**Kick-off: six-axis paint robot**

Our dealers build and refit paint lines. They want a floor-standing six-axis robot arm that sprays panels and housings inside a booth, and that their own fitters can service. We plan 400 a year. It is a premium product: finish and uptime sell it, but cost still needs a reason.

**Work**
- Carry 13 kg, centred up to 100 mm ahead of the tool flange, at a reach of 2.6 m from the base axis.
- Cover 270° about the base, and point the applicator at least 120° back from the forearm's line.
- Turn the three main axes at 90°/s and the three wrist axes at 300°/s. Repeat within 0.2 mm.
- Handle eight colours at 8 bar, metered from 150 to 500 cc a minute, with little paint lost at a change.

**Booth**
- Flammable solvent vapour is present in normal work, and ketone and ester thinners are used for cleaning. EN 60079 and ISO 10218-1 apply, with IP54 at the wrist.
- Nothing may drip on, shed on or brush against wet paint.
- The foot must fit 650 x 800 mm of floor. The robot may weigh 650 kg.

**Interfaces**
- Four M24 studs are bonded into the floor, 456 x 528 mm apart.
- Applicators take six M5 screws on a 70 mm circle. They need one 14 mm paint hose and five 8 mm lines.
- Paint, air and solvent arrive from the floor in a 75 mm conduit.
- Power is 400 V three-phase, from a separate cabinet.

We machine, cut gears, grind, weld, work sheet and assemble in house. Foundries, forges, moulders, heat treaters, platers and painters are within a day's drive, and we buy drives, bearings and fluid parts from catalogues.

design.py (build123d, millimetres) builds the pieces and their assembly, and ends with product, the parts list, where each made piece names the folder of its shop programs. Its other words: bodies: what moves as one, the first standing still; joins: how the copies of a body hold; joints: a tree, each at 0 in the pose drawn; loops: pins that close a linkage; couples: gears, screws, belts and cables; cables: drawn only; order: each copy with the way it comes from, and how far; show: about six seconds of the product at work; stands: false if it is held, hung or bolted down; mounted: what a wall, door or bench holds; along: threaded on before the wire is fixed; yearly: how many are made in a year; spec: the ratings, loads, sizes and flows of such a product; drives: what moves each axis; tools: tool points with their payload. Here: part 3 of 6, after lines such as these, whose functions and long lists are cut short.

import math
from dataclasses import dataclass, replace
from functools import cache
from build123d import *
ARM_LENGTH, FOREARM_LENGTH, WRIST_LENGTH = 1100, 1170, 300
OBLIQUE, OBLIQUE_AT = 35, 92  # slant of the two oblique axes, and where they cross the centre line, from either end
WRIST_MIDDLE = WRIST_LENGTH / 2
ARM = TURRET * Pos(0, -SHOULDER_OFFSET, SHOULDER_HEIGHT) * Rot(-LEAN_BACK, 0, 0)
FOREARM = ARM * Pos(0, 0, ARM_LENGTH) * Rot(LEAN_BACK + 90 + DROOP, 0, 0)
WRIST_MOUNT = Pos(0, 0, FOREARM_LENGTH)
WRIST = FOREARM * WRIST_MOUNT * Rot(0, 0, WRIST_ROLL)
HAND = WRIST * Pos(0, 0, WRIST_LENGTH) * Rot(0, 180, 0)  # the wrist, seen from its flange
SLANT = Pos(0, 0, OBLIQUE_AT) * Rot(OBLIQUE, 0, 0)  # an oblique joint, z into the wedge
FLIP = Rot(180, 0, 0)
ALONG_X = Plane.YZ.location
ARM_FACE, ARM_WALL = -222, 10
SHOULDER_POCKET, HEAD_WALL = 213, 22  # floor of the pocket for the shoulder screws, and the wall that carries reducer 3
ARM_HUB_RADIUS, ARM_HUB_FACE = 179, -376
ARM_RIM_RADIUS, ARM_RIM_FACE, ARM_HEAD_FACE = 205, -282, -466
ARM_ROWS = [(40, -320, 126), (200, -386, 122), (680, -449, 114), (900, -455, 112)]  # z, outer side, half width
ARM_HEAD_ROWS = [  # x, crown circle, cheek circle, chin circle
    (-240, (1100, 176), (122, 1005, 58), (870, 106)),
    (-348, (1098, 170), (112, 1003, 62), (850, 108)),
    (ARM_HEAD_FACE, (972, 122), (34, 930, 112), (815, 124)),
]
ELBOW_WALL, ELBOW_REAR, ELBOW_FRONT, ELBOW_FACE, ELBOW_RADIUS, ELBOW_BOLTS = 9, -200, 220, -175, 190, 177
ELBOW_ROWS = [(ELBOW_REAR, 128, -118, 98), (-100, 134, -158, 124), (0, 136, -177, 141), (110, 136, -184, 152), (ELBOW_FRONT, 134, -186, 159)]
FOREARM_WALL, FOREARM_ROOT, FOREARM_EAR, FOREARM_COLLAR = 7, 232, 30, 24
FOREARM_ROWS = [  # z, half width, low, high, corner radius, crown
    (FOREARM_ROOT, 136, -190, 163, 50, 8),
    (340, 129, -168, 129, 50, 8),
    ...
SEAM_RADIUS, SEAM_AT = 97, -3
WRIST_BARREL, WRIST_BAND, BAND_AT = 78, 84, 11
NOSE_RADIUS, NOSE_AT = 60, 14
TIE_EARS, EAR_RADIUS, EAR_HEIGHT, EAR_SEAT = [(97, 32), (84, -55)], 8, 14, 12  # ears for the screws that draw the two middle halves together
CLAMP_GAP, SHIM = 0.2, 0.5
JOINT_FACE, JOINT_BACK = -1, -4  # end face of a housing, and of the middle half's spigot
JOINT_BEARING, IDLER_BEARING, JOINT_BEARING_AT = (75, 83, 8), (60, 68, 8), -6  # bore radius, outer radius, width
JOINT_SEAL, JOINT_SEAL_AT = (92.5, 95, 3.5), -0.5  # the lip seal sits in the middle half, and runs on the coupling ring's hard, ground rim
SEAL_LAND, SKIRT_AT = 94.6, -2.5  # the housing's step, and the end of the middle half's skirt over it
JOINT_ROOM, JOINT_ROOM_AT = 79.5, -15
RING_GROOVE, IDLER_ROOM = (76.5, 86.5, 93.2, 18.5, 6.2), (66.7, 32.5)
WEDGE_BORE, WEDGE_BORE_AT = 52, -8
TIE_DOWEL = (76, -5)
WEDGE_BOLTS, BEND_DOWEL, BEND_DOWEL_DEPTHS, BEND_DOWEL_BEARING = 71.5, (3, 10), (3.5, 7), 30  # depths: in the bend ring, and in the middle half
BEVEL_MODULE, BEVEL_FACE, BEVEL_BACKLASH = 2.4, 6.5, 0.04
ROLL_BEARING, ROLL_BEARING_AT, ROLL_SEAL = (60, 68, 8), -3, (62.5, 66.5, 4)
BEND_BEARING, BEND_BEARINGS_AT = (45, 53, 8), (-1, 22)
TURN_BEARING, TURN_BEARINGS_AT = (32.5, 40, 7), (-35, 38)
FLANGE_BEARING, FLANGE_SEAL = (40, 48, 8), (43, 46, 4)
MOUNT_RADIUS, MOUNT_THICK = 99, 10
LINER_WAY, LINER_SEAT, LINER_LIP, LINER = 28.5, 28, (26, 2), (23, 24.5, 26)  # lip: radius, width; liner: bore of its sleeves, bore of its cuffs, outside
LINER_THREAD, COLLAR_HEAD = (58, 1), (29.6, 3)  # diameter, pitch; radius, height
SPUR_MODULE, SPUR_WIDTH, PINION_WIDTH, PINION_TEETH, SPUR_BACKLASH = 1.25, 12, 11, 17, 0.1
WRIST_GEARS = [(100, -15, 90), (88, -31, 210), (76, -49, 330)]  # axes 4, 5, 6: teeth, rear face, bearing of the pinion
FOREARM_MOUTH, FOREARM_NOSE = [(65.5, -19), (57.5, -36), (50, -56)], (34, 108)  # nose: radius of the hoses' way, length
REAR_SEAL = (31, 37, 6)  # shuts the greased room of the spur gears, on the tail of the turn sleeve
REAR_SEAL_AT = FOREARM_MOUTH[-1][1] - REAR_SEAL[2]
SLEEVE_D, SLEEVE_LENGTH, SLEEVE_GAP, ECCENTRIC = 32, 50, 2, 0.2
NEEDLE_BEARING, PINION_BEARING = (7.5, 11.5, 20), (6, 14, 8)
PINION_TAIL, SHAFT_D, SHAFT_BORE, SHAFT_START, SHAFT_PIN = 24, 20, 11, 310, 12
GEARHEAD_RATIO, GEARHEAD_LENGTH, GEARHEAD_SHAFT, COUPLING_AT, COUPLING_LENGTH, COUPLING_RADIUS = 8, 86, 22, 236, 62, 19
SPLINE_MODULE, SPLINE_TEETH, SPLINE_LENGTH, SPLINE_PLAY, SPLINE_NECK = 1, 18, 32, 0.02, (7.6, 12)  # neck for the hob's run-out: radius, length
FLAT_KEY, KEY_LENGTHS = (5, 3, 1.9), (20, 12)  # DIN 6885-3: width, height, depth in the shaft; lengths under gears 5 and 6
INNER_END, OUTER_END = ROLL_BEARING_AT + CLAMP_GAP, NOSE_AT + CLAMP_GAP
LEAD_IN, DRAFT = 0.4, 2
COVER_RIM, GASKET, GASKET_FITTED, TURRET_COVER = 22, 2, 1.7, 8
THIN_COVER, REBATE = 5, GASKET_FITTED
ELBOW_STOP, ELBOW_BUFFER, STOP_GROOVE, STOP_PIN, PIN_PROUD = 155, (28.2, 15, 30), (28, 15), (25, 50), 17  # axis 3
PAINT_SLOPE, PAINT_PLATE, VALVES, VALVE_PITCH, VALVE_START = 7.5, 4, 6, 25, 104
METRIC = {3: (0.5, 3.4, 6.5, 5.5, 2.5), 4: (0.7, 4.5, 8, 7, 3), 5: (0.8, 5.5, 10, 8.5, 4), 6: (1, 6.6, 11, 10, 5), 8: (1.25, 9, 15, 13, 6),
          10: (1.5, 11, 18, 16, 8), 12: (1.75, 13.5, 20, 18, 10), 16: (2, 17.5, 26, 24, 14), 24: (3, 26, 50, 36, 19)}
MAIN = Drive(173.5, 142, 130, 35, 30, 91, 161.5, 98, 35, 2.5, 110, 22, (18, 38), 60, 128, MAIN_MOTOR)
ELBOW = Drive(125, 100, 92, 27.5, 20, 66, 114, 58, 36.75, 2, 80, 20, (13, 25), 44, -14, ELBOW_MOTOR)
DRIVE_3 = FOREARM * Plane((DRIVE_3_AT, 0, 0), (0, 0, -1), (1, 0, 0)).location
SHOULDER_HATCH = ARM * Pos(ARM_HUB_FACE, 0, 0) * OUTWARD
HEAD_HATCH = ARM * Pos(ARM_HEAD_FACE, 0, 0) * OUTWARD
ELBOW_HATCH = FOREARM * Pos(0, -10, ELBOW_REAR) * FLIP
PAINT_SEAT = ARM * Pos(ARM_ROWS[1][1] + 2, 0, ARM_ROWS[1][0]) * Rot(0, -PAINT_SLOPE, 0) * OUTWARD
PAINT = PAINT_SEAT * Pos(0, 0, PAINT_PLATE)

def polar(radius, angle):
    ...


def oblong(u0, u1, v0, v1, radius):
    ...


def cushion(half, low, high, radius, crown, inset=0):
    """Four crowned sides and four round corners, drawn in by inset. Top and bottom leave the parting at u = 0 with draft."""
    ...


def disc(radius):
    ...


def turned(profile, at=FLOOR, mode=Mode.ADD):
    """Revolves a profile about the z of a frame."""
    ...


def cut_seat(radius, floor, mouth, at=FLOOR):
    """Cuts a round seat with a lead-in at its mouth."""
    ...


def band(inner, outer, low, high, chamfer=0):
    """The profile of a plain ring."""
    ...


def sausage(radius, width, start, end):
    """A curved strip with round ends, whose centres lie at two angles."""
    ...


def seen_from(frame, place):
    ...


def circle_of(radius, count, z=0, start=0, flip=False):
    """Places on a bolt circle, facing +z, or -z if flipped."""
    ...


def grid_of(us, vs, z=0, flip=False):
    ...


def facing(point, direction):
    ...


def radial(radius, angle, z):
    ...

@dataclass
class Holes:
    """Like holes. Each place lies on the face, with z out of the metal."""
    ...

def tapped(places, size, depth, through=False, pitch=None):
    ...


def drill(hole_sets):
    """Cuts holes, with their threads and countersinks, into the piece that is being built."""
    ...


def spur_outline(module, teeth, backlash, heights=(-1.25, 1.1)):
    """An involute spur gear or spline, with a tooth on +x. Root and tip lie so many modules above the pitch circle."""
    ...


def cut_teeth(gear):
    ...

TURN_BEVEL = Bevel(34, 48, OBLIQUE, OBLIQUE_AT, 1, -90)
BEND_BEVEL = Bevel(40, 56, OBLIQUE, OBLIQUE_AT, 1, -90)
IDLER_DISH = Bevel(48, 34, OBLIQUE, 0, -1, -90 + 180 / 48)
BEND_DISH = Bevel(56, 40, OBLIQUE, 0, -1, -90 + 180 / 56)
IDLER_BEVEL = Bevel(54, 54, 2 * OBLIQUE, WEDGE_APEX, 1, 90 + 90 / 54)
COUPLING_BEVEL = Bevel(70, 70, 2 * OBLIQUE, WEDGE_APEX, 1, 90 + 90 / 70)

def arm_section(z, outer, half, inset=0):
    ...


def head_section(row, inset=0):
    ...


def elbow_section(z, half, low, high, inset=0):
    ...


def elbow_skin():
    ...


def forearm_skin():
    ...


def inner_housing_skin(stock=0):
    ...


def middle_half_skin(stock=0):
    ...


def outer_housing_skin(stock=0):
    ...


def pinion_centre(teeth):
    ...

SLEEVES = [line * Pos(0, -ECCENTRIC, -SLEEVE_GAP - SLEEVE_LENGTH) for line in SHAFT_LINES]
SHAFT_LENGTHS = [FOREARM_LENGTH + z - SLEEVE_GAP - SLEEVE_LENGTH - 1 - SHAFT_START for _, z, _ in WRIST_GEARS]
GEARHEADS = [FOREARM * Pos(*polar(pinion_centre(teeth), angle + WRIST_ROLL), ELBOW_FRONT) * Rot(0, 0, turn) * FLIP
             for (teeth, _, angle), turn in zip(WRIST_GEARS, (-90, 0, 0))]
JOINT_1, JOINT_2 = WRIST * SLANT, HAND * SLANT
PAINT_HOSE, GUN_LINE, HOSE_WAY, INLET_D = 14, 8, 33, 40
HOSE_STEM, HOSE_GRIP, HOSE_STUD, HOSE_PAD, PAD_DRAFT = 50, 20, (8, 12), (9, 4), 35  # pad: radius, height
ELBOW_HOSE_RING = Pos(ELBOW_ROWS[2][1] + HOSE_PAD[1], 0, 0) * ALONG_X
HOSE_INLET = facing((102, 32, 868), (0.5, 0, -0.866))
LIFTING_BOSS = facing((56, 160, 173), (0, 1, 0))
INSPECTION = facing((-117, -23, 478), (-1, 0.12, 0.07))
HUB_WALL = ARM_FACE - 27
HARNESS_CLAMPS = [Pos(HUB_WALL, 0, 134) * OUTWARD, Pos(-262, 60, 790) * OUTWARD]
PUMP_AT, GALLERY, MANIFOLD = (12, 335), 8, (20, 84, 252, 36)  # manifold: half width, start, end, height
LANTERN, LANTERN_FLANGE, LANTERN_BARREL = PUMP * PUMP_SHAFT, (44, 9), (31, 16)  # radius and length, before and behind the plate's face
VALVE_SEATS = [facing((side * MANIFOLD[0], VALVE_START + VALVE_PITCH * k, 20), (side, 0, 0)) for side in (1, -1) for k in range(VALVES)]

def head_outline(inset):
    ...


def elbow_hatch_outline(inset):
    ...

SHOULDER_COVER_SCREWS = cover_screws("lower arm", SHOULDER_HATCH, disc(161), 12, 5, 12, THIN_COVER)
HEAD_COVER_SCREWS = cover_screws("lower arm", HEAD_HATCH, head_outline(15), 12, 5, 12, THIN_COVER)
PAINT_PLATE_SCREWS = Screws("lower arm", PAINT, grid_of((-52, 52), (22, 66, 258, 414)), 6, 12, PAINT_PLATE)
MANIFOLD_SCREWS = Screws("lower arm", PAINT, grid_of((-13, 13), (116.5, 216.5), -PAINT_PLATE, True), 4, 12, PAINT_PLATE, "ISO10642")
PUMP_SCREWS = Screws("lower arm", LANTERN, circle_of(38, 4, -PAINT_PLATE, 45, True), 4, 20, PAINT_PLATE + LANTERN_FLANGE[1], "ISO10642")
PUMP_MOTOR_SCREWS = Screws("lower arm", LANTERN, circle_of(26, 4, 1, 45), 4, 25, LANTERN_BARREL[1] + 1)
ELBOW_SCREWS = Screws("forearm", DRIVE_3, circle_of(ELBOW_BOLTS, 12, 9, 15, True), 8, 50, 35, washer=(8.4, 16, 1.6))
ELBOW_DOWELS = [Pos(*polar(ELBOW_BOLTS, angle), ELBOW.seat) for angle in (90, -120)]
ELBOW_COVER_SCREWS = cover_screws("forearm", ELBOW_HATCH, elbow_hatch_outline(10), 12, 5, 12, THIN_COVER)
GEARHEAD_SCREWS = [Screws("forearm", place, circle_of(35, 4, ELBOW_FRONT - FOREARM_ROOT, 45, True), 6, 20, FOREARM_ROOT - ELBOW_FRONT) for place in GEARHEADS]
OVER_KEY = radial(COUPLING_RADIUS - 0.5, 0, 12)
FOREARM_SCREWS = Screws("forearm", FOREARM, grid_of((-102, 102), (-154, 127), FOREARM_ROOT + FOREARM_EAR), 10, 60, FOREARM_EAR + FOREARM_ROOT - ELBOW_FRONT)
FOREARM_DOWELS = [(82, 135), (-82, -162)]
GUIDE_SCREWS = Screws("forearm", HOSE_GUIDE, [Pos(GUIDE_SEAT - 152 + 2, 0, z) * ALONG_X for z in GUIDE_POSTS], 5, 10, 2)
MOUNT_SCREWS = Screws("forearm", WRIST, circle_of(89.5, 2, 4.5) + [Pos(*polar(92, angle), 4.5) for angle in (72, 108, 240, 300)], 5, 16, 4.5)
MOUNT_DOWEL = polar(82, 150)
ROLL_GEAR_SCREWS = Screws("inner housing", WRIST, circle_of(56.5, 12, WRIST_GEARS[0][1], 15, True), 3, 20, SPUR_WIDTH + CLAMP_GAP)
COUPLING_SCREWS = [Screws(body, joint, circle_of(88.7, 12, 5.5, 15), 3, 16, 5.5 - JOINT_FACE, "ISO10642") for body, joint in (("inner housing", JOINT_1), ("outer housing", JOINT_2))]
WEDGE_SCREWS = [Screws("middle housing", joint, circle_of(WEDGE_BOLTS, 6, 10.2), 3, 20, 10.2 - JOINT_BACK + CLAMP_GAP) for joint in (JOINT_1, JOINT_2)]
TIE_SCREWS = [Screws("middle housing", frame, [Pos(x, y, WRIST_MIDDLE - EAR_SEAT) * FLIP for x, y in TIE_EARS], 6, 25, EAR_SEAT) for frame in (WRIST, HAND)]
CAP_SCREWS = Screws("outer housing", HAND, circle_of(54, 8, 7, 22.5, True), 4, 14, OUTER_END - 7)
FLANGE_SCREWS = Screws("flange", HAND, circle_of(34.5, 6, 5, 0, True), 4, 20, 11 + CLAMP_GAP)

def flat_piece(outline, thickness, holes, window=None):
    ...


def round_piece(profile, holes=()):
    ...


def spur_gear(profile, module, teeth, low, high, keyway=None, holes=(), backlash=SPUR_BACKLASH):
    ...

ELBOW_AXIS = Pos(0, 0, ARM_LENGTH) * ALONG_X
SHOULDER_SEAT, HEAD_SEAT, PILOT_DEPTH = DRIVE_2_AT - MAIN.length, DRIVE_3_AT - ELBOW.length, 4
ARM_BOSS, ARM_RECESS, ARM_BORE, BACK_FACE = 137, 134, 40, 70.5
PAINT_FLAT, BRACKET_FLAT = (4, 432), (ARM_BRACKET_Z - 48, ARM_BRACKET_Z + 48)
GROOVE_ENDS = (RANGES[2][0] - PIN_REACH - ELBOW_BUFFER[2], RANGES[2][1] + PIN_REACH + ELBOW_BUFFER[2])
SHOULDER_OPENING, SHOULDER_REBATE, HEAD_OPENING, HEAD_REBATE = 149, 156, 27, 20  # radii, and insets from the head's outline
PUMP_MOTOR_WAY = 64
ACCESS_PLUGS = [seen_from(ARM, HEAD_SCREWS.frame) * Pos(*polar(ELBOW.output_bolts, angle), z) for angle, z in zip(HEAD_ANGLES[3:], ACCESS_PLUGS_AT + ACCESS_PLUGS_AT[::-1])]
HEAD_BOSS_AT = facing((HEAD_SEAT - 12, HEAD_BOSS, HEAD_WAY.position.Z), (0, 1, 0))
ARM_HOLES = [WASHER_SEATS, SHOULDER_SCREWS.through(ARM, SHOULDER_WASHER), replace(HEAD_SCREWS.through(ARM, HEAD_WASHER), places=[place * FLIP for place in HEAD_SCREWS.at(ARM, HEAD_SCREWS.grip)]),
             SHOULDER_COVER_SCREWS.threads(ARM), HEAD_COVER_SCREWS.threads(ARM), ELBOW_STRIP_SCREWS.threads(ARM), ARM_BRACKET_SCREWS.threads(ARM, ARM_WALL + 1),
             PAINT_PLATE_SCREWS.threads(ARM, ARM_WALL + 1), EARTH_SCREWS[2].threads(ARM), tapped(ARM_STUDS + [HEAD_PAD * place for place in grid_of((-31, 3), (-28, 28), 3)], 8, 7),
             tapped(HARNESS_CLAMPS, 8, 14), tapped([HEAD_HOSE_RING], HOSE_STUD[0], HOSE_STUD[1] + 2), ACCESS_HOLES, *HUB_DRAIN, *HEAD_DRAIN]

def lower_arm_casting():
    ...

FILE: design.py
@cache
def lower_arm_room():
    """The cored inside."""
    with BuildPart() as room:
        loft([arm_section(*row, ARM_WALL) for row in ARM_ROWS], ruled=True)
        # The beam has an end wall where it stands out beside the head
        split(bisect_by=Plane.XY.offset(ARM_ROWS[-1][0] - ARM_WALL), keep=Keep.BOTTOM)
        turned(band(0, ARM_HUB_RADIUS - 14, ARM_HUB_FACE + 15, ARM_FACE - 20, 5), ALONG_X)
        loft([Pos(x, 0, 0) * ALONG_X * head_section(row, inset) for row, x, inset in zip(ARM_HEAD_ROWS, (-248, -345, ARM_HEAD_FACE + 15), (11, 12, 16))], ruled=True)
        # Walls that carry the two reducers
        turned(band(0, ARM_HUB_RADIUS + 8, HUB_WALL, ARM_FACE, 5), ALONG_X, Mode.SUBTRACT)
        turned(band(0, ARM_RECESS + 12, HEAD_SEAT - 24, ARM_FACE, 8), ELBOW_AXIS, Mode.SUBTRACT)
        turned(band(0, ELBOW_STOP + 28, ARM_FACE - 24, ARM_FACE, 3), ELBOW_AXIS, Mode.SUBTRACT)
        # Bosses for the access plugs, the upper harness clamp and the grease way of reducer 3
        for plug in ACCESS_PLUGS:
            extrude(plug * Pos(0, 0, -18) * disc(16), 24, mode=Mode.SUBTRACT)
        extrude(HARNESS_CLAMPS[1] * disc(10), -35, taper=-8, mode=Mode.SUBTRACT)
        extrude(HEAD_BOSS_AT * disc(11), -55, mode=Mode.SUBTRACT)
        # Pocket for the shoulder screws, recess for reducer 3, harness bores, cover openings
        turned([(0, ARM_FACE - 40), (119, ARM_FACE - 40), (117, -SHOULDER_POCKET, 4), (ARM_BORE, -SHOULDER_POCKET, 4), (ARM_BORE, SHOULDER_SEAT + 12), (0, SHOULDER_SEAT + 12)], ALONG_X)
        turned([(0, HEAD_SEAT - 30), (ARM_BORE, HEAD_SEAT - 30), (ARM_BORE, HEAD_SEAT + PILOT_DEPTH), (ARM_RECESS - 3, HEAD_SEAT + PILOT_DEPTH, 8),
                (ARM_RECESS, ARM_FACE + 5), (0, ARM_FACE + 5)], ELBOW_AXIS)
        extrude(Pos(ARM_HUB_FACE - 5, 0, 0) * ALONG_X * disc(SHOULDER_OPENING), 25)
        extrude(Pos(ARM_HEAD_FACE - 5, 0, 0) * ALONG_X * head_outline(HEAD_OPENING), 22)
    return room.part


def make_lower_arm():
    with BuildPart() as arm:
        add(lower_arm_casting())
        add(lower_arm_room(), mode=Mode.SUBTRACT)
        cut_seat(MAIN.output, SHOULDER_SEAT, SHOULDER_SEAT + PILOT_DEPTH, ALONG_X)
        cut_seat(ELBOW.output, HEAD_SEAT, HEAD_SEAT + PILOT_DEPTH, ELBOW_AXIS)
        turned(band(0, BACK_FACE, HEAD_SEAT - HEAD_WALL - 5, HEAD_SEAT - HEAD_WALL), ELBOW_AXIS, Mode.SUBTRACT)
        extrude(ELBOW_AXIS * Pos(0, 0, ARM_FACE) * sausage(ELBOW_STOP, STOP_GROOVE[0], *GROOVE_ENDS), -STOP_GROOVE[1], mode=Mode.SUBTRACT)
        for hatch, outline in ((SHOULDER_HATCH, disc(SHOULDER_REBATE)), (HEAD_HATCH, head_outline(HEAD_REBATE))):
            extrude(seen_from(ARM, hatch) * outline, -REBATE, mode=Mode.SUBTRACT)
        extrude(seen_from(ARM, LANTERN) * disc(PUMP_MOTOR_WAY / 2), -PAINT_PLATE - ARM_WALL - 2, mode=Mode.SUBTRACT)
        extrude(seen_from(ARM, PAINT_SEAT) * oblong(-100, 100, *PAINT_FLAT, 0), 5, mode=Mode.SUBTRACT)
        extrude(Pos(ARM_FACE - 3, 0, 0) * ALONG_X * oblong(-100, 100, *BRACKET_FLAT, 0), 5, mode=Mode.SUBTRACT)
        drill(ARM_HOLES)
    return arm.part


SHOULDER_COVER_RADIUS = 171
SHOULDER_COVER_FLAT = disc(SHOULDER_COVER_RADIUS), THIN_COVER, [SHOULDER_COVER_SCREWS.through(SHOULDER_HATCH)]


def make_shoulder_cover():
    return flat_piece(*SHOULDER_COVER_FLAT)


SHOULDER_GASKET_FLAT = disc(SHOULDER_REBATE), GASKET, [], disc(SHOULDER_OPENING + 0.5)


def make_shoulder_gasket():
    return flat_piece(*SHOULDER_GASKET_FLAT)


# A plug in the head cover shuts the port for a gauge of the purge pressure
GAUGE_PORT = tapped([Pos(69, 948, THIN_COVER)], 8, THIN_COVER, True, 1)
HEAD_COVER_FLAT = head_outline(3), THIN_COVER, [HEAD_COVER_SCREWS.through(HEAD_HATCH), GAUGE_PORT]


def make_head_cover():
    return flat_piece(*HEAD_COVER_FLAT)


HEAD_GASKET_FLAT = head_outline(HEAD_REBATE), GASKET, [], head_outline(HEAD_OPENING - 0.5)


def make_head_gasket():
    return flat_piece(*HEAD_GASKET_FLAT)


# ---------------------------------------------------------------- Paint equipment

PAINT_PLATE_HOLES = [*(screws.through(PAINT_SEAT, end=PAINT_PLATE) for screws in (PAINT_PLATE_SCREWS, MANIFOLD_SCREWS, PUMP_SCREWS)),
                     Holes([seen_from(PAINT_SEAT, LANTERN)], 2 * LANTERN_BARREL[0] + 0.5, PAINT_PLATE)]
PAINT_PLATE_OUTLINE = (-66, 66, PAINT_FLAT[0] + 4, PAINT_FLAT[1] - 4, 6)
PAINT_PLATE_FLAT = oblong(*PAINT_PLATE_OUTLINE), PAINT_PLATE, PAINT_PLATE_HOLES


def make_paint_plate():
    return flat_piece(*PAINT_PLATE_FLAT)


# The pump's servo motor stands inside the purged arm. One bore of the lantern centres both motor and pump, and an Oldham coupling joins their shafts. Its four drains
# lie outside the plate, so that a leak at the pump's seal builds no pressure and drips off in sight, however the arm leans
PUMP_PILOT, LANTERN_DRAIN = 40, 4
LANTERN_PROFILE = [(PUMP_PILOT / 2, -LANTERN_BARREL[1], 0.4), (LANTERN_BARREL[0], -LANTERN_BARREL[1], 0.5), (LANTERN_BARREL[0], 0), (LANTERN_FLANGE[0], 0, 0.5), (*LANTERN_FLANGE, 0.5),
                   (PUMP_PILOT / 2, LANTERN_FLANGE[1], 0.4)]
LANTERN_HOLES = [PUMP_MOTOR_SCREWS.recess(LANTERN, LANTERN_FLANGE[1] - 1), PUMP_MOTOR_SCREWS.through(LANTERN),
                 Holes([place * FLIP for place in PUMP_SCREWS.at(LANTERN, PUMP_SCREWS.grip)], METRIC[PUMP_SCREWS.d][1], LANTERN_FLANGE[1])]
LANTERN_DRAINS = Holes([radial(LANTERN_FLANGE[0], 22.5 + 90 * k, LANTERN_FLANGE[1] / 2) for k in range(4)], LANTERN_DRAIN, LANTERN_FLANGE[0] - PUMP_PILOT / 2 + 1)


def make_pump_lantern():
    return round_piece(LANTERN_PROFILE, [*LANTERN_HOLES, LANTERN_DRAINS])


# Each valve's cone seats at the wall of one smooth gallery of 7 cc, so that no thread is wetted. The two valves at its plugged end give solvent and air, and flush
# all of it. A tube of the same bore, with two O-rings, leads into the pump
TRANSFER_D, TRANSFER_PLUG, TRANSFER_LENGTH, TRANSFER_GROOVE = 16, 10, 36, (2, 6.8)  # groove: width, radius
TRANSFER_SEALS = (4, TRANSFER_LENGTH - 4)
TRANSFER_PROFILE = [(4, 0), *band(4, TRANSFER_D / 2 - 0.08, 0, TRANSFER_LENGTH, 0.5)[1:3], (4, TRANSFER_LENGTH)]
MANIFOLD_END, MANIFOLD_OUTLET = facing((0, MANIFOLD[1], 20), (0, -1, 0)), facing((0, MANIFOLD[2], 20), (0, 1, 0))
VALVE_BORES, VALVE_PORT, GALLERY_PLUG = replace(tapped(VALVE_SEATS, 12, 9.5, pitch=1), depth=13, pointed=True), 3, 18
GALLERY_HOLE = Holes([MANIFOLD_END], GALLERY, MANIFOLD[2] - MANIFOLD[1], reamed=True)
MANIFOLD_HOLES = [VALVE_BORES, Holes(VALVE_SEATS, VALVE_PORT, MANIFOLD[0] - 2), GALLERY_HOLE,
                  Holes([MANIFOLD_OUTLET], TRANSFER_D, TRANSFER_PLUG + 0.5, pointed=True, reamed=True, sink=TRANSFER_D + 1.5), MANIFOLD_SCREWS.threads(PAINT)]


def make_manifold():
    with BuildPart() as manifold:
        extrude(oblong(-MANIFOLD[0], *MANIFOLD[:3], 0), MANIFOLD[3])
        for holes in MANIFOLD_HOLES:
            drill([holes])
    return manifold.part


def make_transfer_tube():
    width, radius = TRANSFER_GROOVE
    with BuildPart() as tube:
        turned(TRANSFER_PROFILE)
        for z in TRANSFER_SEALS:
            turned(band(radius, TRANSFER_D, z - width / 2, z + width / 2), mode=Mode.SUBTRACT)
    return tube.part


# ---------------------------------------------------------------- Elbow and forearm


def corner_bosses(low, high):
    """Leaves metal in a room for the four screws and two dowels of the forearm's flange."""
    for place in FOREARM_SCREWS.places:
        x, y = place.position.X, place.position.Y
        turned(band(0, 40, low - 30, high + 30, 30), Pos(x + math.copysign(6, x), y + math.copysign(14, y)), Mode.SUBTRACT)


ELBOW_OPENING, ELBOW_REBATE = 22, 15  # insets from the cover's outline
LIFTING_THREAD = tapped([LIFTING_BOSS], 12, 16)
HOSE_RING_THREAD = tapped([ELBOW_HOSE_RING], HOSE_STUD[0], HOSE_PAD[1] + ELBOW_WALL + 1, True)
ELBOW_DOWEL_HOLES = Holes([seen_from(FOREARM, DRIVE_3 * place * FLIP) for place in ELBOW_DOWELS], 8, 10, reamed=True)
ELBOW_HOLES = [ELBOW_SCREWS.threads(FOREARM), ELBOW_COVER_SCREWS.threads(FOREARM), FOREARM_SCREWS.threads(FOREARM),
               Holes([Pos(x, y, ELBOW_FRONT) for x, y in FOREARM_DOWELS], 8, 12, reamed=True)]


@cache
def elbow_room():
    """The cored inside."""
    rows = [(ELBOW_REAR + 15, *ELBOW_ROWS[0][1:]), *ELBOW_ROWS[1:-1], (ELBOW_FRONT + 5, *ELBOW_ROWS[-1][1:])]
    with BuildPart() as room:
        loft([elbow_section(*row, ELBOW_WALL) for row in rows])
        corner_bosses(ELBOW_FRONT - 20, ELBOW_FRONT + 6)
        turned([(0, ELBOW_FACE - 5), (165, ELBOW_FACE - 5), (165, ELBOW_FACE + 32), (156, ELBOW_FACE + 54), (90, ELBOW_FACE + 100), (0, ELBOW_FACE + 100)], ALONG_X)
        extrude(seen_from(FOREARM, ELBOW_HATCH) * Pos(0, 0, 5) * elbow_hatch_outline(ELBOW_OPENING), -25)
        extrude(LIFTING_BOSS * disc(16), -26, taper=8, mode=Mode.SUBTRACT)
    return room.part


def make_elbow_housing():
    with BuildPart() as housing:
        add(elbow_skin())
        add(elbow_room(), mode=Mode.SUBTRACT)
        extrude(seen_from(FOREARM, ELBOW_HATCH) * elbow_hatch_outline(ELBOW_REBATE), -REBATE, mode=Mode.SUBTRACT)
        drill([*ELBOW_HOLES, ELBOW_DOWEL_HOLES, LIFTING_THREAD, HOSE_RING_THREAD])
    return housing.part


# The purge is proved where its air leaves and its pressure is lowest: by a flow switch on the exhaust valve, and two pressure switches
VENT_HOLE, SWITCH_HOLES = Holes([Pos(60, 48, THIN_COVER)], 20.5, THIN_COVER), tapped(grid_of((60,), (0, -45), flip=True), 10, THIN_COVER, True, 1)
ELBOW_COVER_FLAT = elbow_hatch_outline(0), THIN_COVER, [ELBOW_COVER_SCREWS.through(ELBOW_HATCH), VENT_HOLE, SWITCH_HOLES]


def make_elbow_cover():
    return flat_piece(*ELBOW_COVER_FLAT)


ELBOW_GASKET_FLAT = elbow_hatch_outline(ELBOW_REBATE), GASKET, [], elbow_hatch_outline(ELBOW_OPENING - 0.5)


def make_elbow_gasket():
    return flat_piece(*ELBOW_GASKET_FLAT)


# The plate and its three gearheads close the purged room; forearm and wrist hold nothing electric
MOTOR_PLATE, MOTOR_PLATE_THICK, GEARHEAD_PILOT = FOREARM * Pos(0, 0, ELBOW_FRONT), FOREARM_ROOT - ELBOW_FRONT, 60
GEARHEAD_SEATS = Holes([seen_from(MOTOR_PLATE, place) for place in GEARHEADS], GEARHEAD_PILOT, 3.5, flat=True, sink=GEARHEAD_PILOT + 2 * LEAD_IN)
COUPLING_WAYS = Holes(GEARHEAD_SEATS.places, 40, MOTOR_PLATE_THICK)
MOTOR_PLATE_HOLES = [*(screws.through(MOTOR_PLATE) for screws in GEARHEAD_SCREWS), FOREARM_SCREWS.through(MOTOR_PLATE, FOREARM_EAR),
                     Holes([Pos(x, y, MOTOR_PLATE_THICK) for x, y in FOREARM_DOWELS], 8, MOTOR_PLATE_THICK, reamed=True)]

MOTOR_PLATE_FLAT = cushion(*FOREARM_ROWS[0][1:], -2), MOTOR_PLATE_THICK, [GEARHEAD_SEATS, COUPLING_WAYS] + MOTOR_PLATE_HOLES


def make_motor_plate():
    return flat_piece(*MOTOR_PLATE_FLAT)


SLEEVE_FLOORS = [seen_from(FOREARM, place) for place in SLEEVES]
FOREARM_HOLES = [
    Holes(FOREARM_SCREWS.at(FOREARM, -150), 21.5, 150.7, pointed=True), FOREARM_SCREWS.through(FOREARM),
    Holes([Pos(x, y, FOREARM_ROOT) * FLIP for x, y in FOREARM_DOWELS], 8, 10, reamed=True),
    MOUNT_SCREWS.threads(FOREARM), Holes([seen_from(FOREARM, WRIST * Pos(*MOUNT_DOWEL))], 5, 10, reamed=True), Holes(SLEEVE_FLOORS, SHAFT_D + 3, 45),
    *(tapped([floor * radial(101 - pinion_centre(teeth), 0, SLEEVE_LENGTH / 2)], 6, 101 - pinion_centre(teeth) - 10, True) for floor, (teeth, _, _) in zip(SLEEVE_FLOORS, WRIST_GEARS)),
    GUIDE_SCREWS.threads(FOREARM), tapped([INSPECTION], 12, 9, True)]
INLET_HOLE = Holes([HOSE_INLET * Pos(0, 0, 50)], INLET_D, 125, reamed=True)


@cache
def forearm_casting():
    with BuildPart() as casting:
        add(forearm_skin())
        for place, length in zip(GUIDE_SCREWS.at(FOREARM, GUIDE_SCREWS.grip), (12, 32)):
            extrude(place * disc(10), -length, taper=-8)
        extrude(INSPECTION * disc(13), 5, taper=-45, mode=Mode.SUBTRACT)
    return casting.part


@cache
def forearm_room():
    """The cored inside."""
    way, length = FOREARM_NOSE
    nose = [(way, -length - 5), (way, -52), *((r - 4, z + 4) for r, z in FOREARM_MOUTH[::-1]), (FOREARM_MOUTH[0][0] - 3, 5), (0, 5), (0, -length - 5)]
    with BuildPart() as room:
        loft([Pos(0, 0, z - 5 * (z == FOREARM_ROOT)) * cushion(*row, FOREARM_WALL) for z, *row in FOREARM_ROWS])
        split(bisect_by=Plane.XY.offset(FOREARM_LENGTH - length), keep=Keep.BOTTOM)
        corner_bosses(FOREARM_ROOT - 6, FOREARM_ROOT + 150)
        turned(nose, WRIST_MOUNT)
    return room.part


def make_forearm():
    with BuildPart() as forearm:
        add(forearm_casting())
        add(forearm_room(), mode=Mode.SUBTRACT)
        cut_seat(ROLL_BEARING[1], ROLL_BEARING_AT, 0, WRIST_MOUNT)
        for radius, floor in FOREARM_MOUTH:
            turned(band(0, radius, floor, 1), WRIST_MOUNT, Mode.SUBTRACT)
        cut_seat(REAR_SEAL[1], REAR_SEAL_AT, FOREARM_MOUTH[-1][1], WRIST_MOUNT)
        for floor in SLEEVE_FLOORS:
            cut_seat(SLEEVE_D / 2, 0, FOREARM_LENGTH - floor.position.Z, floor)
        drill([*FOREARM_HOLES, INLET_HOLE])
    return forearm.part


# Each shaft is shrunk on the stems of its pinion and of a spline stub. These fits hold 40 N m without play, and the hardened cross pins only secure them. The stub
# slides in the coupling on a greased involute spline, whose flanks bear 6 MPa at the peak of 17 N m
CROSS_PIN, STEM_D = 4, 11.5


def cross_hole(radius, z):
    """Reamed under size, so that the pin is tight."""
    return Holes([radial(radius, 90, z)], CROSS_PIN - 0.02, 2 * radius + 1, reamed=True)


def shaft_holes(length):
    return [Holes([FLIP, Pos(0, 0, length)], STEM_D, PINION_TAIL + 2, reamed=True), cross_hole(SHAFT_D / 2, SHAFT_PIN), cross_hole(SHAFT_D / 2, length - SHAFT_PIN)]


def drive_shaft(length):
    return round_piece(band(SHAFT_BORE / 2, SHAFT_D / 2, 0, length), shaft_holes(length))


def make_roll_shaft():
    return drive_shaft(SHAFT_LENGTHS[0])


def make_bend_shaft():
    return drive_shaft(SHAFT_LENGTHS[1])


def make_turn_shaft():
    return drive_shaft(SHAFT_LENGTHS[2])


# A wide cone leads the shaft into the spline
SPLINE_HEIGHTS, SPLINE_AT = (-0.5, 1.25), 26
SPLINE_BORE = SPLINE_MODULE * (SPLINE_TEETH / 2 + SPLINE_HEIGHTS[0])
COUPLING_PROFILE = [(GEARHEAD_SHAFT / 2, 0, 0.5), (COUPLING_RADIUS, 0, 1), (COUPLING_RADIUS, COUPLING_LENGTH, 1), (SPLINE_BORE, COUPLING_LENGTH, 7), (SPLINE_BORE, SPLINE_AT + 2.5),
                    (GEARHEAD_SHAFT / 2, SPLINE_AT)]
COUPLING_KEYWAY = (6, GEARHEAD_SHAFT / 2 + 2.8)
COUPLING_HOLES = [tapped([OVER_KEY * Pos(0, 0, 0.5)], 5, 6, True)]


def coupling_spline():
    return spur_outline(SPLINE_MODULE, SPLINE_TEETH, 0, SPLINE_HEIGHTS)


def make_shaft_coupling():
    with BuildPart() as coupling:
        turned(COUPLING_PROFILE)
        extrude(coupling_spline(), COUPLING_LENGTH, mode=Mode.SUBTRACT)
        Box(COUPLING_KEYWAY[1], COUPLING_KEYWAY[0], 300, align=(Align.MIN, Align.CENTER, Align.CENTER), mode=Mode.SUBTRACT)
        drill(COUPLING_HOLES)
    return coupling.part


PINION_END, PINION_TIP = -SLEEVE_GAP - SLEEVE_LENGTH - PINION_TAIL, SPUR_MODULE * (PINION_TEETH / 2 + 1)
PINION_SHOULDER = PINION_BEARING[2] - SLEEVE_GAP - SLEEVE_LENGTH
# A hard race for the needles, k5 under the ball bearing, and s6 in the shaft
PINION_RACE, PINION_SEAT, PINION_STEM = NEEDLE_BEARING[0] - 0.005, PINION_BEARING[0] + 0.005, STEM_D / 2 + 0.015
WRIST_PINION_PROFILE = [(0, PINION_END), (PINION_STEM, PINION_END, 0.5), (PINION_STEM, PINION_END + PINION_TAIL - 0.5), (PINION_SEAT, PINION_END + PINION_TAIL - 0.5),
                        (PINION_SEAT, PINION_SHOULDER), (PINION_RACE, PINION_SHOULDER, 0.4), (PINION_RACE, 0), (PINION_TIP, 0, 0.5), (PINION_TIP, PINION_WIDTH, 0.8), (0, PINION_WIDTH)]
WRIST_PINION_HOLES = [cross_hole(PINION_BEARING[0], -SLEEVE_GAP - SLEEVE_LENGTH - 1 - SHAFT_PIN)]


def make_wrist_pinion():
    return spur_gear(WRIST_PINION_PROFILE, SPUR_MODULE, PINION_TEETH, 0, PINION_WIDTH, holes=WRIST_PINION_HOLES)


SPLINE_ENDS = (-SPLINE_NECK[1] - SPLINE_LENGTH, -SPLINE_NECK[1])
STUB_TIP = SPLINE_MODULE * (SPLINE_TEETH / 2 + 1)
STUB_PROFILE = [(0, SPLINE_ENDS[0]), (STUB_TIP, SPLINE_ENDS[0], 2), (STUB_TIP, SPLINE_ENDS[1], 0.5), (SPLINE_NECK[0], SPLINE_ENDS[1]), (SPLINE_NECK[0], 0, 0.3), (PINION_STEM, 0),
                (PINION_STEM, PINION_TAIL - 1, 0.5), (0, PINION_TAIL - 1)]
STUB_HOLES = [cross_hole(PINION_BEARING[0], SHAFT_PIN)]


def make_spline_stub():
    return spur_gear(STUB_PROFILE, SPLINE_MODULE, SPLINE_TEETH, *SPLINE_ENDS, holes=STUB_HOLES, backlash=SPLINE_PLAY)


SLEEVE_SEAT, SLEEVE_NECK, NECK_AT = SLEEVE_D / 2 - 0.015, 13, SLEEVE_LENGTH - 2  # the heads of the roll gear's screws pass the neck
SLEEVE_PROFILE = [(0, 0), (SLEEVE_SEAT, 0, 0.5), (SLEEVE_SEAT, NECK_AT, 0.5), (SLEEVE_NECK, NECK_AT), (SLEEVE_NECK, SLEEVE_LENGTH, 0.3), (0, SLEEVE_LENGTH)]
# The ball bearing slides into an H7 seat, where the floor of the sleeve's bore shuts it in; the needle bearing is pressed into N6
BALL_SEAT, NEEDLE_SEAT, NEEDLE_AT = PINION_BEARING[1] + 0.005, NEEDLE_BEARING[1] - 0.008, SLEEVE_LENGTH - NEEDLE_BEARING[2]
SLEEVE_BORE = [(BALL_SEAT + 0.3, 0), (BALL_SEAT, 0.3), (BALL_SEAT, PINION_BEARING[2]), (10, PINION_BEARING[2]),
               (10, NEEDLE_AT), (NEEDLE_SEAT, NEEDLE_AT), (NEEDLE_SEAT, SLEEVE_LENGTH - 0.3), (NEEDLE_SEAT + 0.3, SLEEVE_LENGTH)]
# A pin in the set screw's hole walks the sleeve round by these dimples, to set the backlash; the screw then locks it
SLEEVE_DIMPLES = [Holes([radial(SLEEVE_D / 2, 22.5 * (k + 0.5), SLEEVE_LENGTH / 2) for k in range(16)], 2.5, 1.2, pointed=True)]


def make_eccentric_sleeve():
    with BuildPart() as sleeve:
        turned(SLEEVE_PROFILE)
        turned([(0, 0), *SLEEVE_BORE, (0, SLEEVE_LENGTH)], Pos(0, ECCENTRIC, 0), Mode.SUBTRACT)
        drill(SLEEVE_DIMPLES)
    return sleeve.part


# ---------------------------------------------------------------- Wrist

ROLL_SHOULDER = ROLL_BEARING_AT + ROLL_BEARING[2]
MOUNT_PROFILE = [(ROLL_BEARING[1], CLAMP_GAP, 0.4), (MOUNT_RADIUS, CLAMP_GAP, 0.5), (MOUNT_RADIUS, MOUNT_THICK, 0.8), (ROLL_SEAL[1], MOUNT_THICK, 0.4), (ROLL_SEAL[1], ROLL_SHOULDER),
                 (ROLL_BEARING[1], ROLL_SHOULDER)]


def zero_hole(place):
    """Axes 4, 5 and 6 stand at zero when a gauge bridges the two reamed holes on either side of the joint."""
    return Holes([place], 4, 7, reamed=True)


MOUNT_ZERO, INNER_ZEROS = zero_hole(radial(MOUNT_RADIUS, 96, MOUNT_THICK / 2)), [zero_hole(radial(WRIST_BAND, 96, 15.5)), zero_hole(SLANT * radial(SEAM_RADIUS, 173, -7.5))]
MOUNT_HOLES = [MOUNT_SCREWS.recess(WRIST, MOUNT_THICK - MOUNT_SCREWS.grip), MOUNT_SCREWS.through(WRIST), Holes([Pos(*MOUNT_DOWEL, MOUNT_THICK)], 5, MOUNT_THICK, reamed=True)]


def make_mount_ring():
    return round_piece(MOUNT_PROFILE, [*MOUNT_HOLES, MOUNT_ZERO])


# The roll seal runs on a hard, ground ring with a lead-in cone, which is clamped with the roll bearing
TRACK_BORE = ROLL_BEARING[0] + 0.015
TRACK_PROFILE = [(TRACK_BORE, ROLL_SHOULDER, 0.3), (ROLL_SEAL[0] - 0.4, ROLL_SHOULDER), (ROLL_SEAL[0], ROLL_SHOULDER + 1.1), (ROLL_SEAL[0], BAND_AT, 0.3), (TRACK_BORE, BAND_AT, 0.4)]


def make_seal_track():
    return round_piece(TRACK_PROFILE)


def housing_room(profile):
    """The cored inside of the first or third housing: a barrel that opens into the oblique joint."""
    with BuildPart() as room:
        turned(profile)
        split(bisect_by=Plane(SLANT).offset(JOINT_ROOM_AT + 1), keep=Keep.BOTTOM)
        turned([(0, JOINT_ROOM_AT), (JOINT_ROOM, JOINT_ROOM_AT, 2), (JOINT_ROOM, JOINT_FACE + 5), (0, JOINT_FACE + 5)], SLANT)
    return room.part


def cut_joint_seat():
    """Seat of an oblique joint's bearing, and the step under the middle half's skirt."""
    cut_seat(JOINT_BEARING[1], JOINT_BEARING_AT, JOINT_FACE, SLANT)
    turned(band(SEAL_LAND, SEAM_RADIUS + 10, SEAM_AT, JOINT_FACE + 1), SLANT, Mode.SUBTRACT)


BEND_LIP = BEND_BEARINGS_AT[1] + BEND_BEARING[2]
INNER_ROOM = [(0, -8), (48.5, -8), (48.5, BEND_LIP + 4), (53, BEND_LIP + 4), (54, 40), (71, 52), (71, 160), (0, 160)]
OUTER_ROOM = [(0, 8), (42.5, 8), (42.5, 26), (47, 26), (65, 62), (71, 110), (71, 160), (0, 160)]
INNER_HOLES_REAR, JOINT_HOLES = [ROLL_GEAR_SCREWS.threads(WRIST)], [COUPLING_SCREWS[0].threads(WRIST)]
OUTER_HOLES_FRONT = [CAP_SCREWS.threads(HAND)]
# The coupling ring covers the driver's two holes
DRIVER_WAYS = Holes([Pos(place.position.X, 0, OBLIQUE_AT + 4) for place in MOUNT_SCREWS.places[:2]], 6, 40)
# Seats of the grease plugs
INNER_PLUG, OUTER_PLUG = radial(WRIST_BARREL, 100, 42), facing((-2, 68.5, 36), (0, 1, -0.33))
INNER_PLUG_HOLES, OUTER_PLUG_HOLES = ([replace(tapped([place * Pos(0, 0, 2)], 6, 11), depth=30)] for place in (INNER_PLUG, OUTER_PLUG))


def make_inner_housing():
    with BuildPart() as housing:
        add(inner_housing_skin())
        add(housing_room(INNER_ROOM), mode=Mode.SUBTRACT)
        cut_seat(BEND_BEARING[1], BEND_LIP, INNER_END)
        turned(band(0, BEND_BEARING[1] - 2, 0, BEND_LIP + 5), mode=Mode.SUBTRACT)
        cut_joint_seat()
        drill(INNER_HOLES_REAR + JOINT_HOLES + INNER_PLUG_HOLES + INNER_ZEROS + [DRIVER_WAYS])
    return housing.part


def make_outer_housing():
    with BuildPart() as housing:
        add(outer_housing_skin())
        add(housing_room(OUTER_ROOM), mode=Mode.SUBTRACT)
        cut_seat(FLANGE_BEARING[1], NOSE_AT + FLANGE_BEARING[2], OUTER_END)
        turned(band(0, FLANGE_BEARING[1] - 2.5, NOSE_AT, 27), mode=Mode.SUBTRACT)
        cut_joint_seat()
        drill(OUTER_HOLES_FRONT + JOINT_HOLES + OUTER_PLUG_HOLES)
    return housing.part


JOINT_SHOULDER = JOINT_BEARING_AT + JOINT_BEARING[2]
# The two halves are alike: each takes two screws through its ears on +x, and its mate's two in the threads on -x
TIE_DOWELS = grid_of((-TIE_DOWEL[0], TIE_DOWEL[0]), TIE_DOWEL[1:], WRIST_MIDDLE)
TIE_HOLES = [Holes(TIE_DOWELS, 8, 11, reamed=True), replace(TIE_SCREWS[0].through(WRIST), places=[place * FLIP for place in TIE_SCREWS[0].at(WRIST, EAR_SEAT)]),
             TIE_SCREWS[1].threads(WRIST, EAR_HEIGHT + 1)]
EAR_SEATS = TIE_SCREWS[0].recess(WRIST, EAR_HEIGHT - EAR_SEAT + 1)
MIDDLE_HOLES = [WEDGE_SCREWS[0].recess(WRIST, 64), WEDGE_SCREWS[0].through(WRIST)]
# Two dowels, shut in between blind holes, carry the torque of axis 5 from the bend ring into the middle half
BEND_DOWELS = circle_of(WEDGE_BOLTS, 2, JOINT_BACK - CLAMP_GAP, BEND_DOWEL_BEARING)
RING_DOWEL_HOLES = Holes(BEND_DOWELS, BEND_DOWEL[0], BEND_DOWEL_DEPTHS[0], reamed=True)
SPIGOT_DOWEL_HOLES = Holes([SLANT * place * Pos(0, 0, CLAMP_GAP) * FLIP for place in BEND_DOWELS], BEND_DOWEL[0], BEND_DOWEL_DEPTHS[1], reamed=True)
MIDDLE_PLUG = SLANT * radial(SEAM_RADIUS, 173, 43)
MIDDLE_SIDE_HOLES = [replace(tapped([MIDDLE_PLUG], 6, 9), depth=50), zero_hole(SLANT * radial(SEAM_RADIUS, 173, 11))]


@cache
def middle_half_room():
    """The cored inside."""
    with BuildPart() as room:
        extrude(Pos(0, WEDGE_BORE_AT, WRIST_MIDDLE + 5) * disc(WEDGE_BORE), -110)
        split(bisect_by=Plane(SLANT).offset(IDLER_ROOM[1] - 8))
        turned(band(0, IDLER_ROOM[0] - 2.5, JOINT_BACK - 5, IDLER_ROOM[1] - 2.5, 2), SLANT)
    return room.part


def make_middle_half():
    (neck, step, rim, deep, shallow), seal_floor = RING_GROOVE, JOINT_SEAL_AT + JOINT_SEAL[2]
    with BuildPart() as half:
        add(middle_half_skin())
        add(middle_half_room(), mode=Mode.SUBTRACT)
        # Spigot for the joint's bearing, groove for the coupling ring, seat of the lip seal
        turned([(JOINT_BEARING[0], JOINT_BACK - 1), (SEAM_RADIUS + 1, JOINT_BACK - 1), (SEAM_RADIUS + 1, SKIRT_AT), (JOINT_SEAL[1], SKIRT_AT, LEAD_IN), (JOINT_SEAL[1], seal_floor),
                (rim, seal_floor), (rim, shallow), (step, shallow), (step, deep), (neck, deep), (neck, JOINT_SHOULDER), (JOINT_BEARING[0], JOINT_SHOULDER)], SLANT, Mode.SUBTRACT)
        cut_seat(IDLER_BEARING[1], JOINT_SHOULDER, JOINT_BACK, SLANT)
        turned(band(0, IDLER_ROOM[0], 0, IDLER_ROOM[1]), SLANT, Mode.SUBTRACT)
        drill([*TIE_HOLES, EAR_SEATS, *MIDDLE_HOLES, SPIGOT_DOWEL_HOLES, *MIDDLE_SIDE_HOLES])
    return half.part


def wheel_rim(axis):
    teeth, low, _ = WRIST_GEARS[axis]
    return [(SPUR_MODULE * (teeth / 2 + 1), z, 0.5) for z in (low, low + SPUR_WIDTH)]


def keyed_wheel_profile(axis, bore, hub_end):
    low = WRIST_GEARS[axis][1]
    return [(bore, low, 0.4), *wheel_rim(axis), (bore + 2.7, low + SPUR_WIDTH, 0.8), (bore + 2.7, hub_end), (bore, hub_end, 0.4)]


def wrist_wheel(axis, profile, keyway=None, holes=()):
    teeth, low, _ = WRIST_GEARS[axis]
    return spur_gear(profile, SPUR_MODULE, teeth, low, low + SPUR_WIDTH, keyway, holes)


ROLL_SPIGOT = BEND_BEARING[1] - 0.05
ROLL_GEAR_PROFILE = [(50.5, WRIST_GEARS[0][1], 0.4), *wheel_rim(0), (ROLL_SPIGOT, ROLL_BEARING_AT), (ROLL_SPIGOT, BEND_BEARINGS_AT[0], 0.3), (50.5, BEND_BEARINGS_AT[0])]
BEND_GEAR_PROFILE = keyed_wheel_profile(1, BEND_BEARING[0], BEND_BEARINGS_AT[0])
TURN_GEAR_PROFILE = keyed_wheel_profile(2, TURN_BEARING[0], TURN_BEARINGS_AT[0])
BEND_KEYWAY, TURN_KEYWAY = ((FLAT_KEY[0], bearing[0] + 1.3) for bearing in (BEND_BEARING, TURN_BEARING))
ROLL_GEAR_HOLES = [ROLL_GEAR_SCREWS.through(WRIST)]


def make_roll_gear():
    return wrist_wheel(0, ROLL_GEAR_PROFILE, holes=ROLL_GEAR_HOLES)


def make_bend_gear():
    return wrist_wheel(1, BEND_GEAR_PROFILE, BEND_KEYWAY)


def make_turn_gear():
    return wrist_wheel(2, TURN_GEAR_PROFILE, TURN_KEYWAY)


# The spacer is faced to suit its two bearings, so that the roll gear's spigot just meets them
SPACER_PROFILE = band(50.5, BEND_BEARING[1] - 0.05, BEND_BEARINGS_AT[0] + BEND_BEARING[2], BEND_BEARINGS_AT[1], 0.3)


def make_bearing_spacer():
    return round_piece(SPACER_PROFILE)


def crown(gear):
    """Heel and toe of a bevel gear's tip cone, and the foot of its toe."""
    return [gear.point(0, 0.8), gear.point(BEVEL_FACE, 0.8), gear.point(BEVEL_FACE, -1.2)]


def bevel_piece(profile, gears, holes=()):
    with BuildPart() as piece:
        turned(profile)
        for gear in gears:
            cut_teeth(gear)
        drill(holes)
    return piece.part


CLIP_GROOVE = (1.5, 1)  # width, depth


def key_seat(axis, radius):
    """The floor of the keyway under a wrist gear: z outward, y along the sleeve."""
    return radial(radius - FLAT_KEY[2], 0, WRIST_GEARS[axis][1] + KEY_LENGTHS[axis - 1] / 2 + 1.5)


def bevel_sleeve(axis, radius, profile, gear):
    low = WRIST_GEARS[axis][1]
    with BuildPart() as sleeve:
        add(bevel_piece(profile, [gear]))
        turned(band(radius - CLIP_GROOVE[1], radius + 1, low - CLIP_GROOVE[0], low), mode=Mode.SUBTRACT)
        with BuildSketch(Plane(key_seat(axis, radius))):
            SlotOverall(KEY_LENGTHS[axis - 1], FLAT_KEY[0], rotation=90)
        extrude(amount=FLAT_KEY[1], mode=Mode.SUBTRACT)
    return sleeve.part


TURN_SHOULDER, TURN_TAIL, TURN_SLEEVE_END = TURN_BEARINGS_AT[1] + TURN_BEARING[2], WRIST_GEARS[2][1] - 4, REAR_SEAL_AT - 3
TURN_SEAT = TURN_BEARING[1] + 0.008  # H7
BEND_SEATS, TURN_SEATS = ((bearing[0] - 0.025, bearing[0] + 0.006) for bearing in (BEND_BEARING, TURN_BEARING))  # f7, and k5 under the bearings only


def journals(seats, places, width, shoulder):
    """A sleeve's outside from its rear bearing to the shoulder behind the front one's shim."""
    (free, tight), (rear, front) = seats, places
    return [(free, rear), (tight, rear), (tight, rear + width), (free, rear + width), (free, front), (tight, front), (tight, front + width + SHIM), (shoulder, front + width + SHIM)]


BEND_SLEEVE_PROFILE = [(TURN_SEAT, TURN_BEARINGS_AT[0], 0.4), (BEND_SEATS[0], TURN_BEARINGS_AT[0], 0.5), *journals(BEND_SEATS, BEND_BEARINGS_AT, BEND_BEARING[2], 47.5), (47.5, 42.9),
                       *crown(BEND_BEVEL), (TURN_SEAT, crown(BEND_BEVEL)[2][1], 0.4), (TURN_SEAT, TURN_BEARINGS_AT[1]), (38, TURN_BEARINGS_AT[1]),
                       (38, TURN_BEARINGS_AT[0] + TURN_BEARING[2]), (TURN_SEAT, TURN_BEARINGS_AT[0] + TURN_BEARING[2])]
TURN_CROWN = [*crown(TURN_BEVEL), (LINER_WAY, crown(TURN_BEVEL)[2][1], 1.5)]
# The tail has the seat and the lip for the liner inside, and the rear seal's track with its lead-in cone outside
LINER_STOP = TURN_SLEEVE_END + LINER_LIP[1]
TURN_TAIL_PROFILE = [(LINER_WAY, LINER_STOP + 17), (LINER_SEAT, LINER_STOP + 15), (LINER_SEAT, LINER_STOP), (LINER_LIP[0], LINER_STOP), (LINER_LIP[0], TURN_SLEEVE_END, 1),
                     (REAR_SEAL[0] - 0.7, TURN_SLEEVE_END), (REAR_SEAL[0], TURN_SLEEVE_END + 2.5), (REAR_SEAL[0], TURN_TAIL), (TURN_SEATS[0], TURN_TAIL, 0.5)]
TURN_SLEEVE_PROFILE = [*TURN_TAIL_PROFILE, *journals(TURN_SEATS, TURN_BEARINGS_AT, TURN_BEARING[2], 35.2), *TURN_CROWN]
FLANGE_SHOULDER, FLANGE_GEAR_END = NOSE_AT + FLANGE_BEARING[2], NOSE_AT + 2 + CLAMP_GAP
FLANGE_GEAR_PROFILE = [(LINER_WAY, FLANGE_GEAR_END, 0.5), (FLANGE_BEARING[0], FLANGE_GEAR_END, 0.4), (FLANGE_BEARING[0], FLANGE_SHOULDER + SHIM),
                       (TURN_CROWN[0][0], FLANGE_SHOULDER + SHIM), *TURN_CROWN]
FLANGE_GEAR_HOLES = [FLANGE_SCREWS.threads(HAND)]


def make_bend_sleeve():
    return bevel_sleeve(1, BEND_BEARING[0], BEND_SLEEVE_PROFILE, BEND_BEVEL)


def make_turn_sleeve():
    return bevel_sleeve(2, TURN_BEARING[0], TURN_SLEEVE_PROFILE, TURN_BEVEL)


def make_flange_gear():
    return bevel_piece(FLANGE_GEAR_PROFILE, [TURN_BEVEL], FLANGE_GEAR_HOLES)


# Both rings clamp the joint's bearing and the idler's bearing, and are centred between them
RING_RIM, RING_PILOT = -9.8, JOINT_BEARING[0] - 0.02
CLAMPING_FACE = [(77.5, RING_RIM, 0.5), (77.5, JOINT_BEARING_AT), (RING_PILOT, JOINT_BEARING_AT), (RING_PILOT, JOINT_BACK - CLAMP_GAP, 0.3),
                 (IDLER_BEARING[1] + 0.3, JOINT_BACK - CLAMP_GAP), (IDLER_BEARING[1] + 0.3, JOINT_BEARING_AT), (65.5, JOINT_BEARING_AT)]
CLAMP_RING_PROFILE = [(65.5, RING_RIM, 0.5), *CLAMPING_FACE]
BEND_RING_PROFILE = [crown(BEND_DISH)[1], crown(BEND_DISH)[0], (67.7, RING_RIM), *CLAMPING_FACE, (65, JOINT_BEARING_AT - 0.5), (crown(BEND_DISH)[1][0], JOINT_BEARING_AT - 0.5)]
RING_THREADS = [WEDGE_SCREWS[0].threads(JOINT_1, JOINT_BACK - RING_RIM)]


def make_bend_ring():
    return bevel_piece(BEND_RING_PROFILE, [BEND_DISH], [*RING_THREADS, RING_DOWEL_HOLES])


def make_clamp_ring():
    return round_piece(CLAMP_RING_PROFILE, RING_THREADS)


COUPLING_BORE, COUPLING_SEAT, COUPLING_LEDGE = crown(COUPLING_BEVEL)[2][0], JOINT_BEARING[1] + 0.02, JOINT_SHOULDER + SHIM
COUPLING_RING_PROFILE = [(COUPLING_SEAT, JOINT_FACE + CLAMP_GAP, 0.3), (JOINT_SEAL[0], JOINT_FACE + CLAMP_GAP), (JOINT_SEAL[0], 4.5), (JOINT_SEAL[0] - 0.35, 5.5),
                         (crown(COUPLING_BEVEL)[0][0], 5.5), *crown(COUPLING_BEVEL),
                         (COUPLING_BORE, COUPLING_LEDGE + 0.6), (80, COUPLING_LEDGE + 0.6), (80.6, COUPLING_LEDGE), (COUPLING_SEAT, COUPLING_LEDGE)]
COUPLING_RING_HOLES = [COUPLING_SCREWS[0].through(JOINT_1)]


def make_coupling_ring():
    return bevel_piece(COUPLING_RING_PROFILE, [COUPLING_BEVEL], COUPLING_RING_HOLES)


IDLER_BORE, IDLER_SEAT = crown(IDLER_DISH)[1][0], IDLER_BEARING[0] + 0.02  # p5: the fit holds 1.1 kN, and the dished teeth thrust with 0.3 at most
IDLER_PROFILE = [crown(IDLER_DISH)[1], crown(IDLER_DISH)[0], (58.4, JOINT_BEARING_AT - 0.3), (IDLER_SEAT, JOINT_BEARING_AT - 0.3, 0.4), (IDLER_SEAT, JOINT_SHOULDER + SHIM),
                 (62, JOINT_SHOULDER + SHIM), (62, 21.4), *crown(IDLER_BEVEL), (IDLER_BORE, 12)]


def make_idler():
    return bevel_piece(IDLER_PROFILE, [IDLER_DISH, IDLER_BEVEL])


def shim_flat(bore):
    return disc(bore + 2.5), SHIM, [], disc(bore + 0.15)


BEND_SHIM_FLAT, TURN_SHIM_FLAT, IDLER_SHIM_FLAT, FLANGE_SHIM_FLAT = (shim_flat(bearing[0]) for bearing in (BEND_BEARING, TURN_BEARING, IDLER_BEARING, FLANGE_BEARING))
JOINT_SHIM_FLAT = shim_flat(JOINT_BEARING[1] - 2.65)


def make_bend_shim():
    return flat_piece(*BEND_SHIM_FLAT)


def make_turn_shim():
    return flat_piece(*TURN_SHIM_FLAT)


def make_idler_shim():
    return flat_piece(*IDLER_SHIM_FLAT)


def make_flange_shim():
    return flat_piece(*FLANGE_SHIM_FLAT)


def make_joint_shim():
    return flat_piece(*JOINT_SHIM_FLAT)


FLANGE_ZERO, COLLAR_RECESS = 44, COLLAR_HEAD[0] + 0.1
TOOL_FLANGE_PROFILE = [(COLLAR_RECESS, 0, 0.3), (FLANGE_SEAL[0], 0, 0.8), (FLANGE_SEAL[0], NOSE_AT), (FLANGE_BEARING[0] - 0.02, NOSE_AT), (FLANGE_BEARING[0] - 0.02, NOSE_AT + 2, 0.4),
                       (LINER_WAY, NOSE_AT + 2, 0.5), (LINER_WAY, COLLAR_HEAD[1], 0.4), (COLLAR_RECESS, COLLAR_HEAD[1])]
COLLAR_THREAD = tapped([Pos(0, 0, COLLAR_HEAD[1]) * FLIP], LINER_THREAD[0], NOSE_AT + 2 - COLLAR_HEAD[1], True, LINER_THREAD[1])
TOOL_FLANGE_HOLES = [FLANGE_SCREWS.recess(HAND, 5), FLANGE_SCREWS.through(HAND), tapped(circle_of(35, 6, 0, 30, True), 5, 9), zero_hole(Pos(*polar(35, FLANGE_ZERO)) * FLIP)]


def make_tool_flange():
    return round_piece(TOOL_FLANGE_PROFILE, [*TOOL_FLANGE_HOLES, COLLAR_THREAD])


CAP_PROFILE = [(FLANGE_SEAL[0] + 1, 3, 0.3), (NOSE_RADIUS + 1, 3, 1.5), (NOSE_RADIUS + 1, NOSE_AT, 0.5), (FLANGE_SEAL[1], NOSE_AT, 0.3), (FLANGE_SEAL[1], 5), (FLANGE_SEAL[0] + 1, 5)]
CAP_HOLES = [CAP_SCREWS.recess(HAND, 4), CAP_SCREWS.through(HAND), zero_hole(Pos(*polar(54, FLANGE_ZERO), 3) * FLIP)]


def make_bearing_cap():
    return round_piece(CAP_PROFILE, CAP_HOLES)
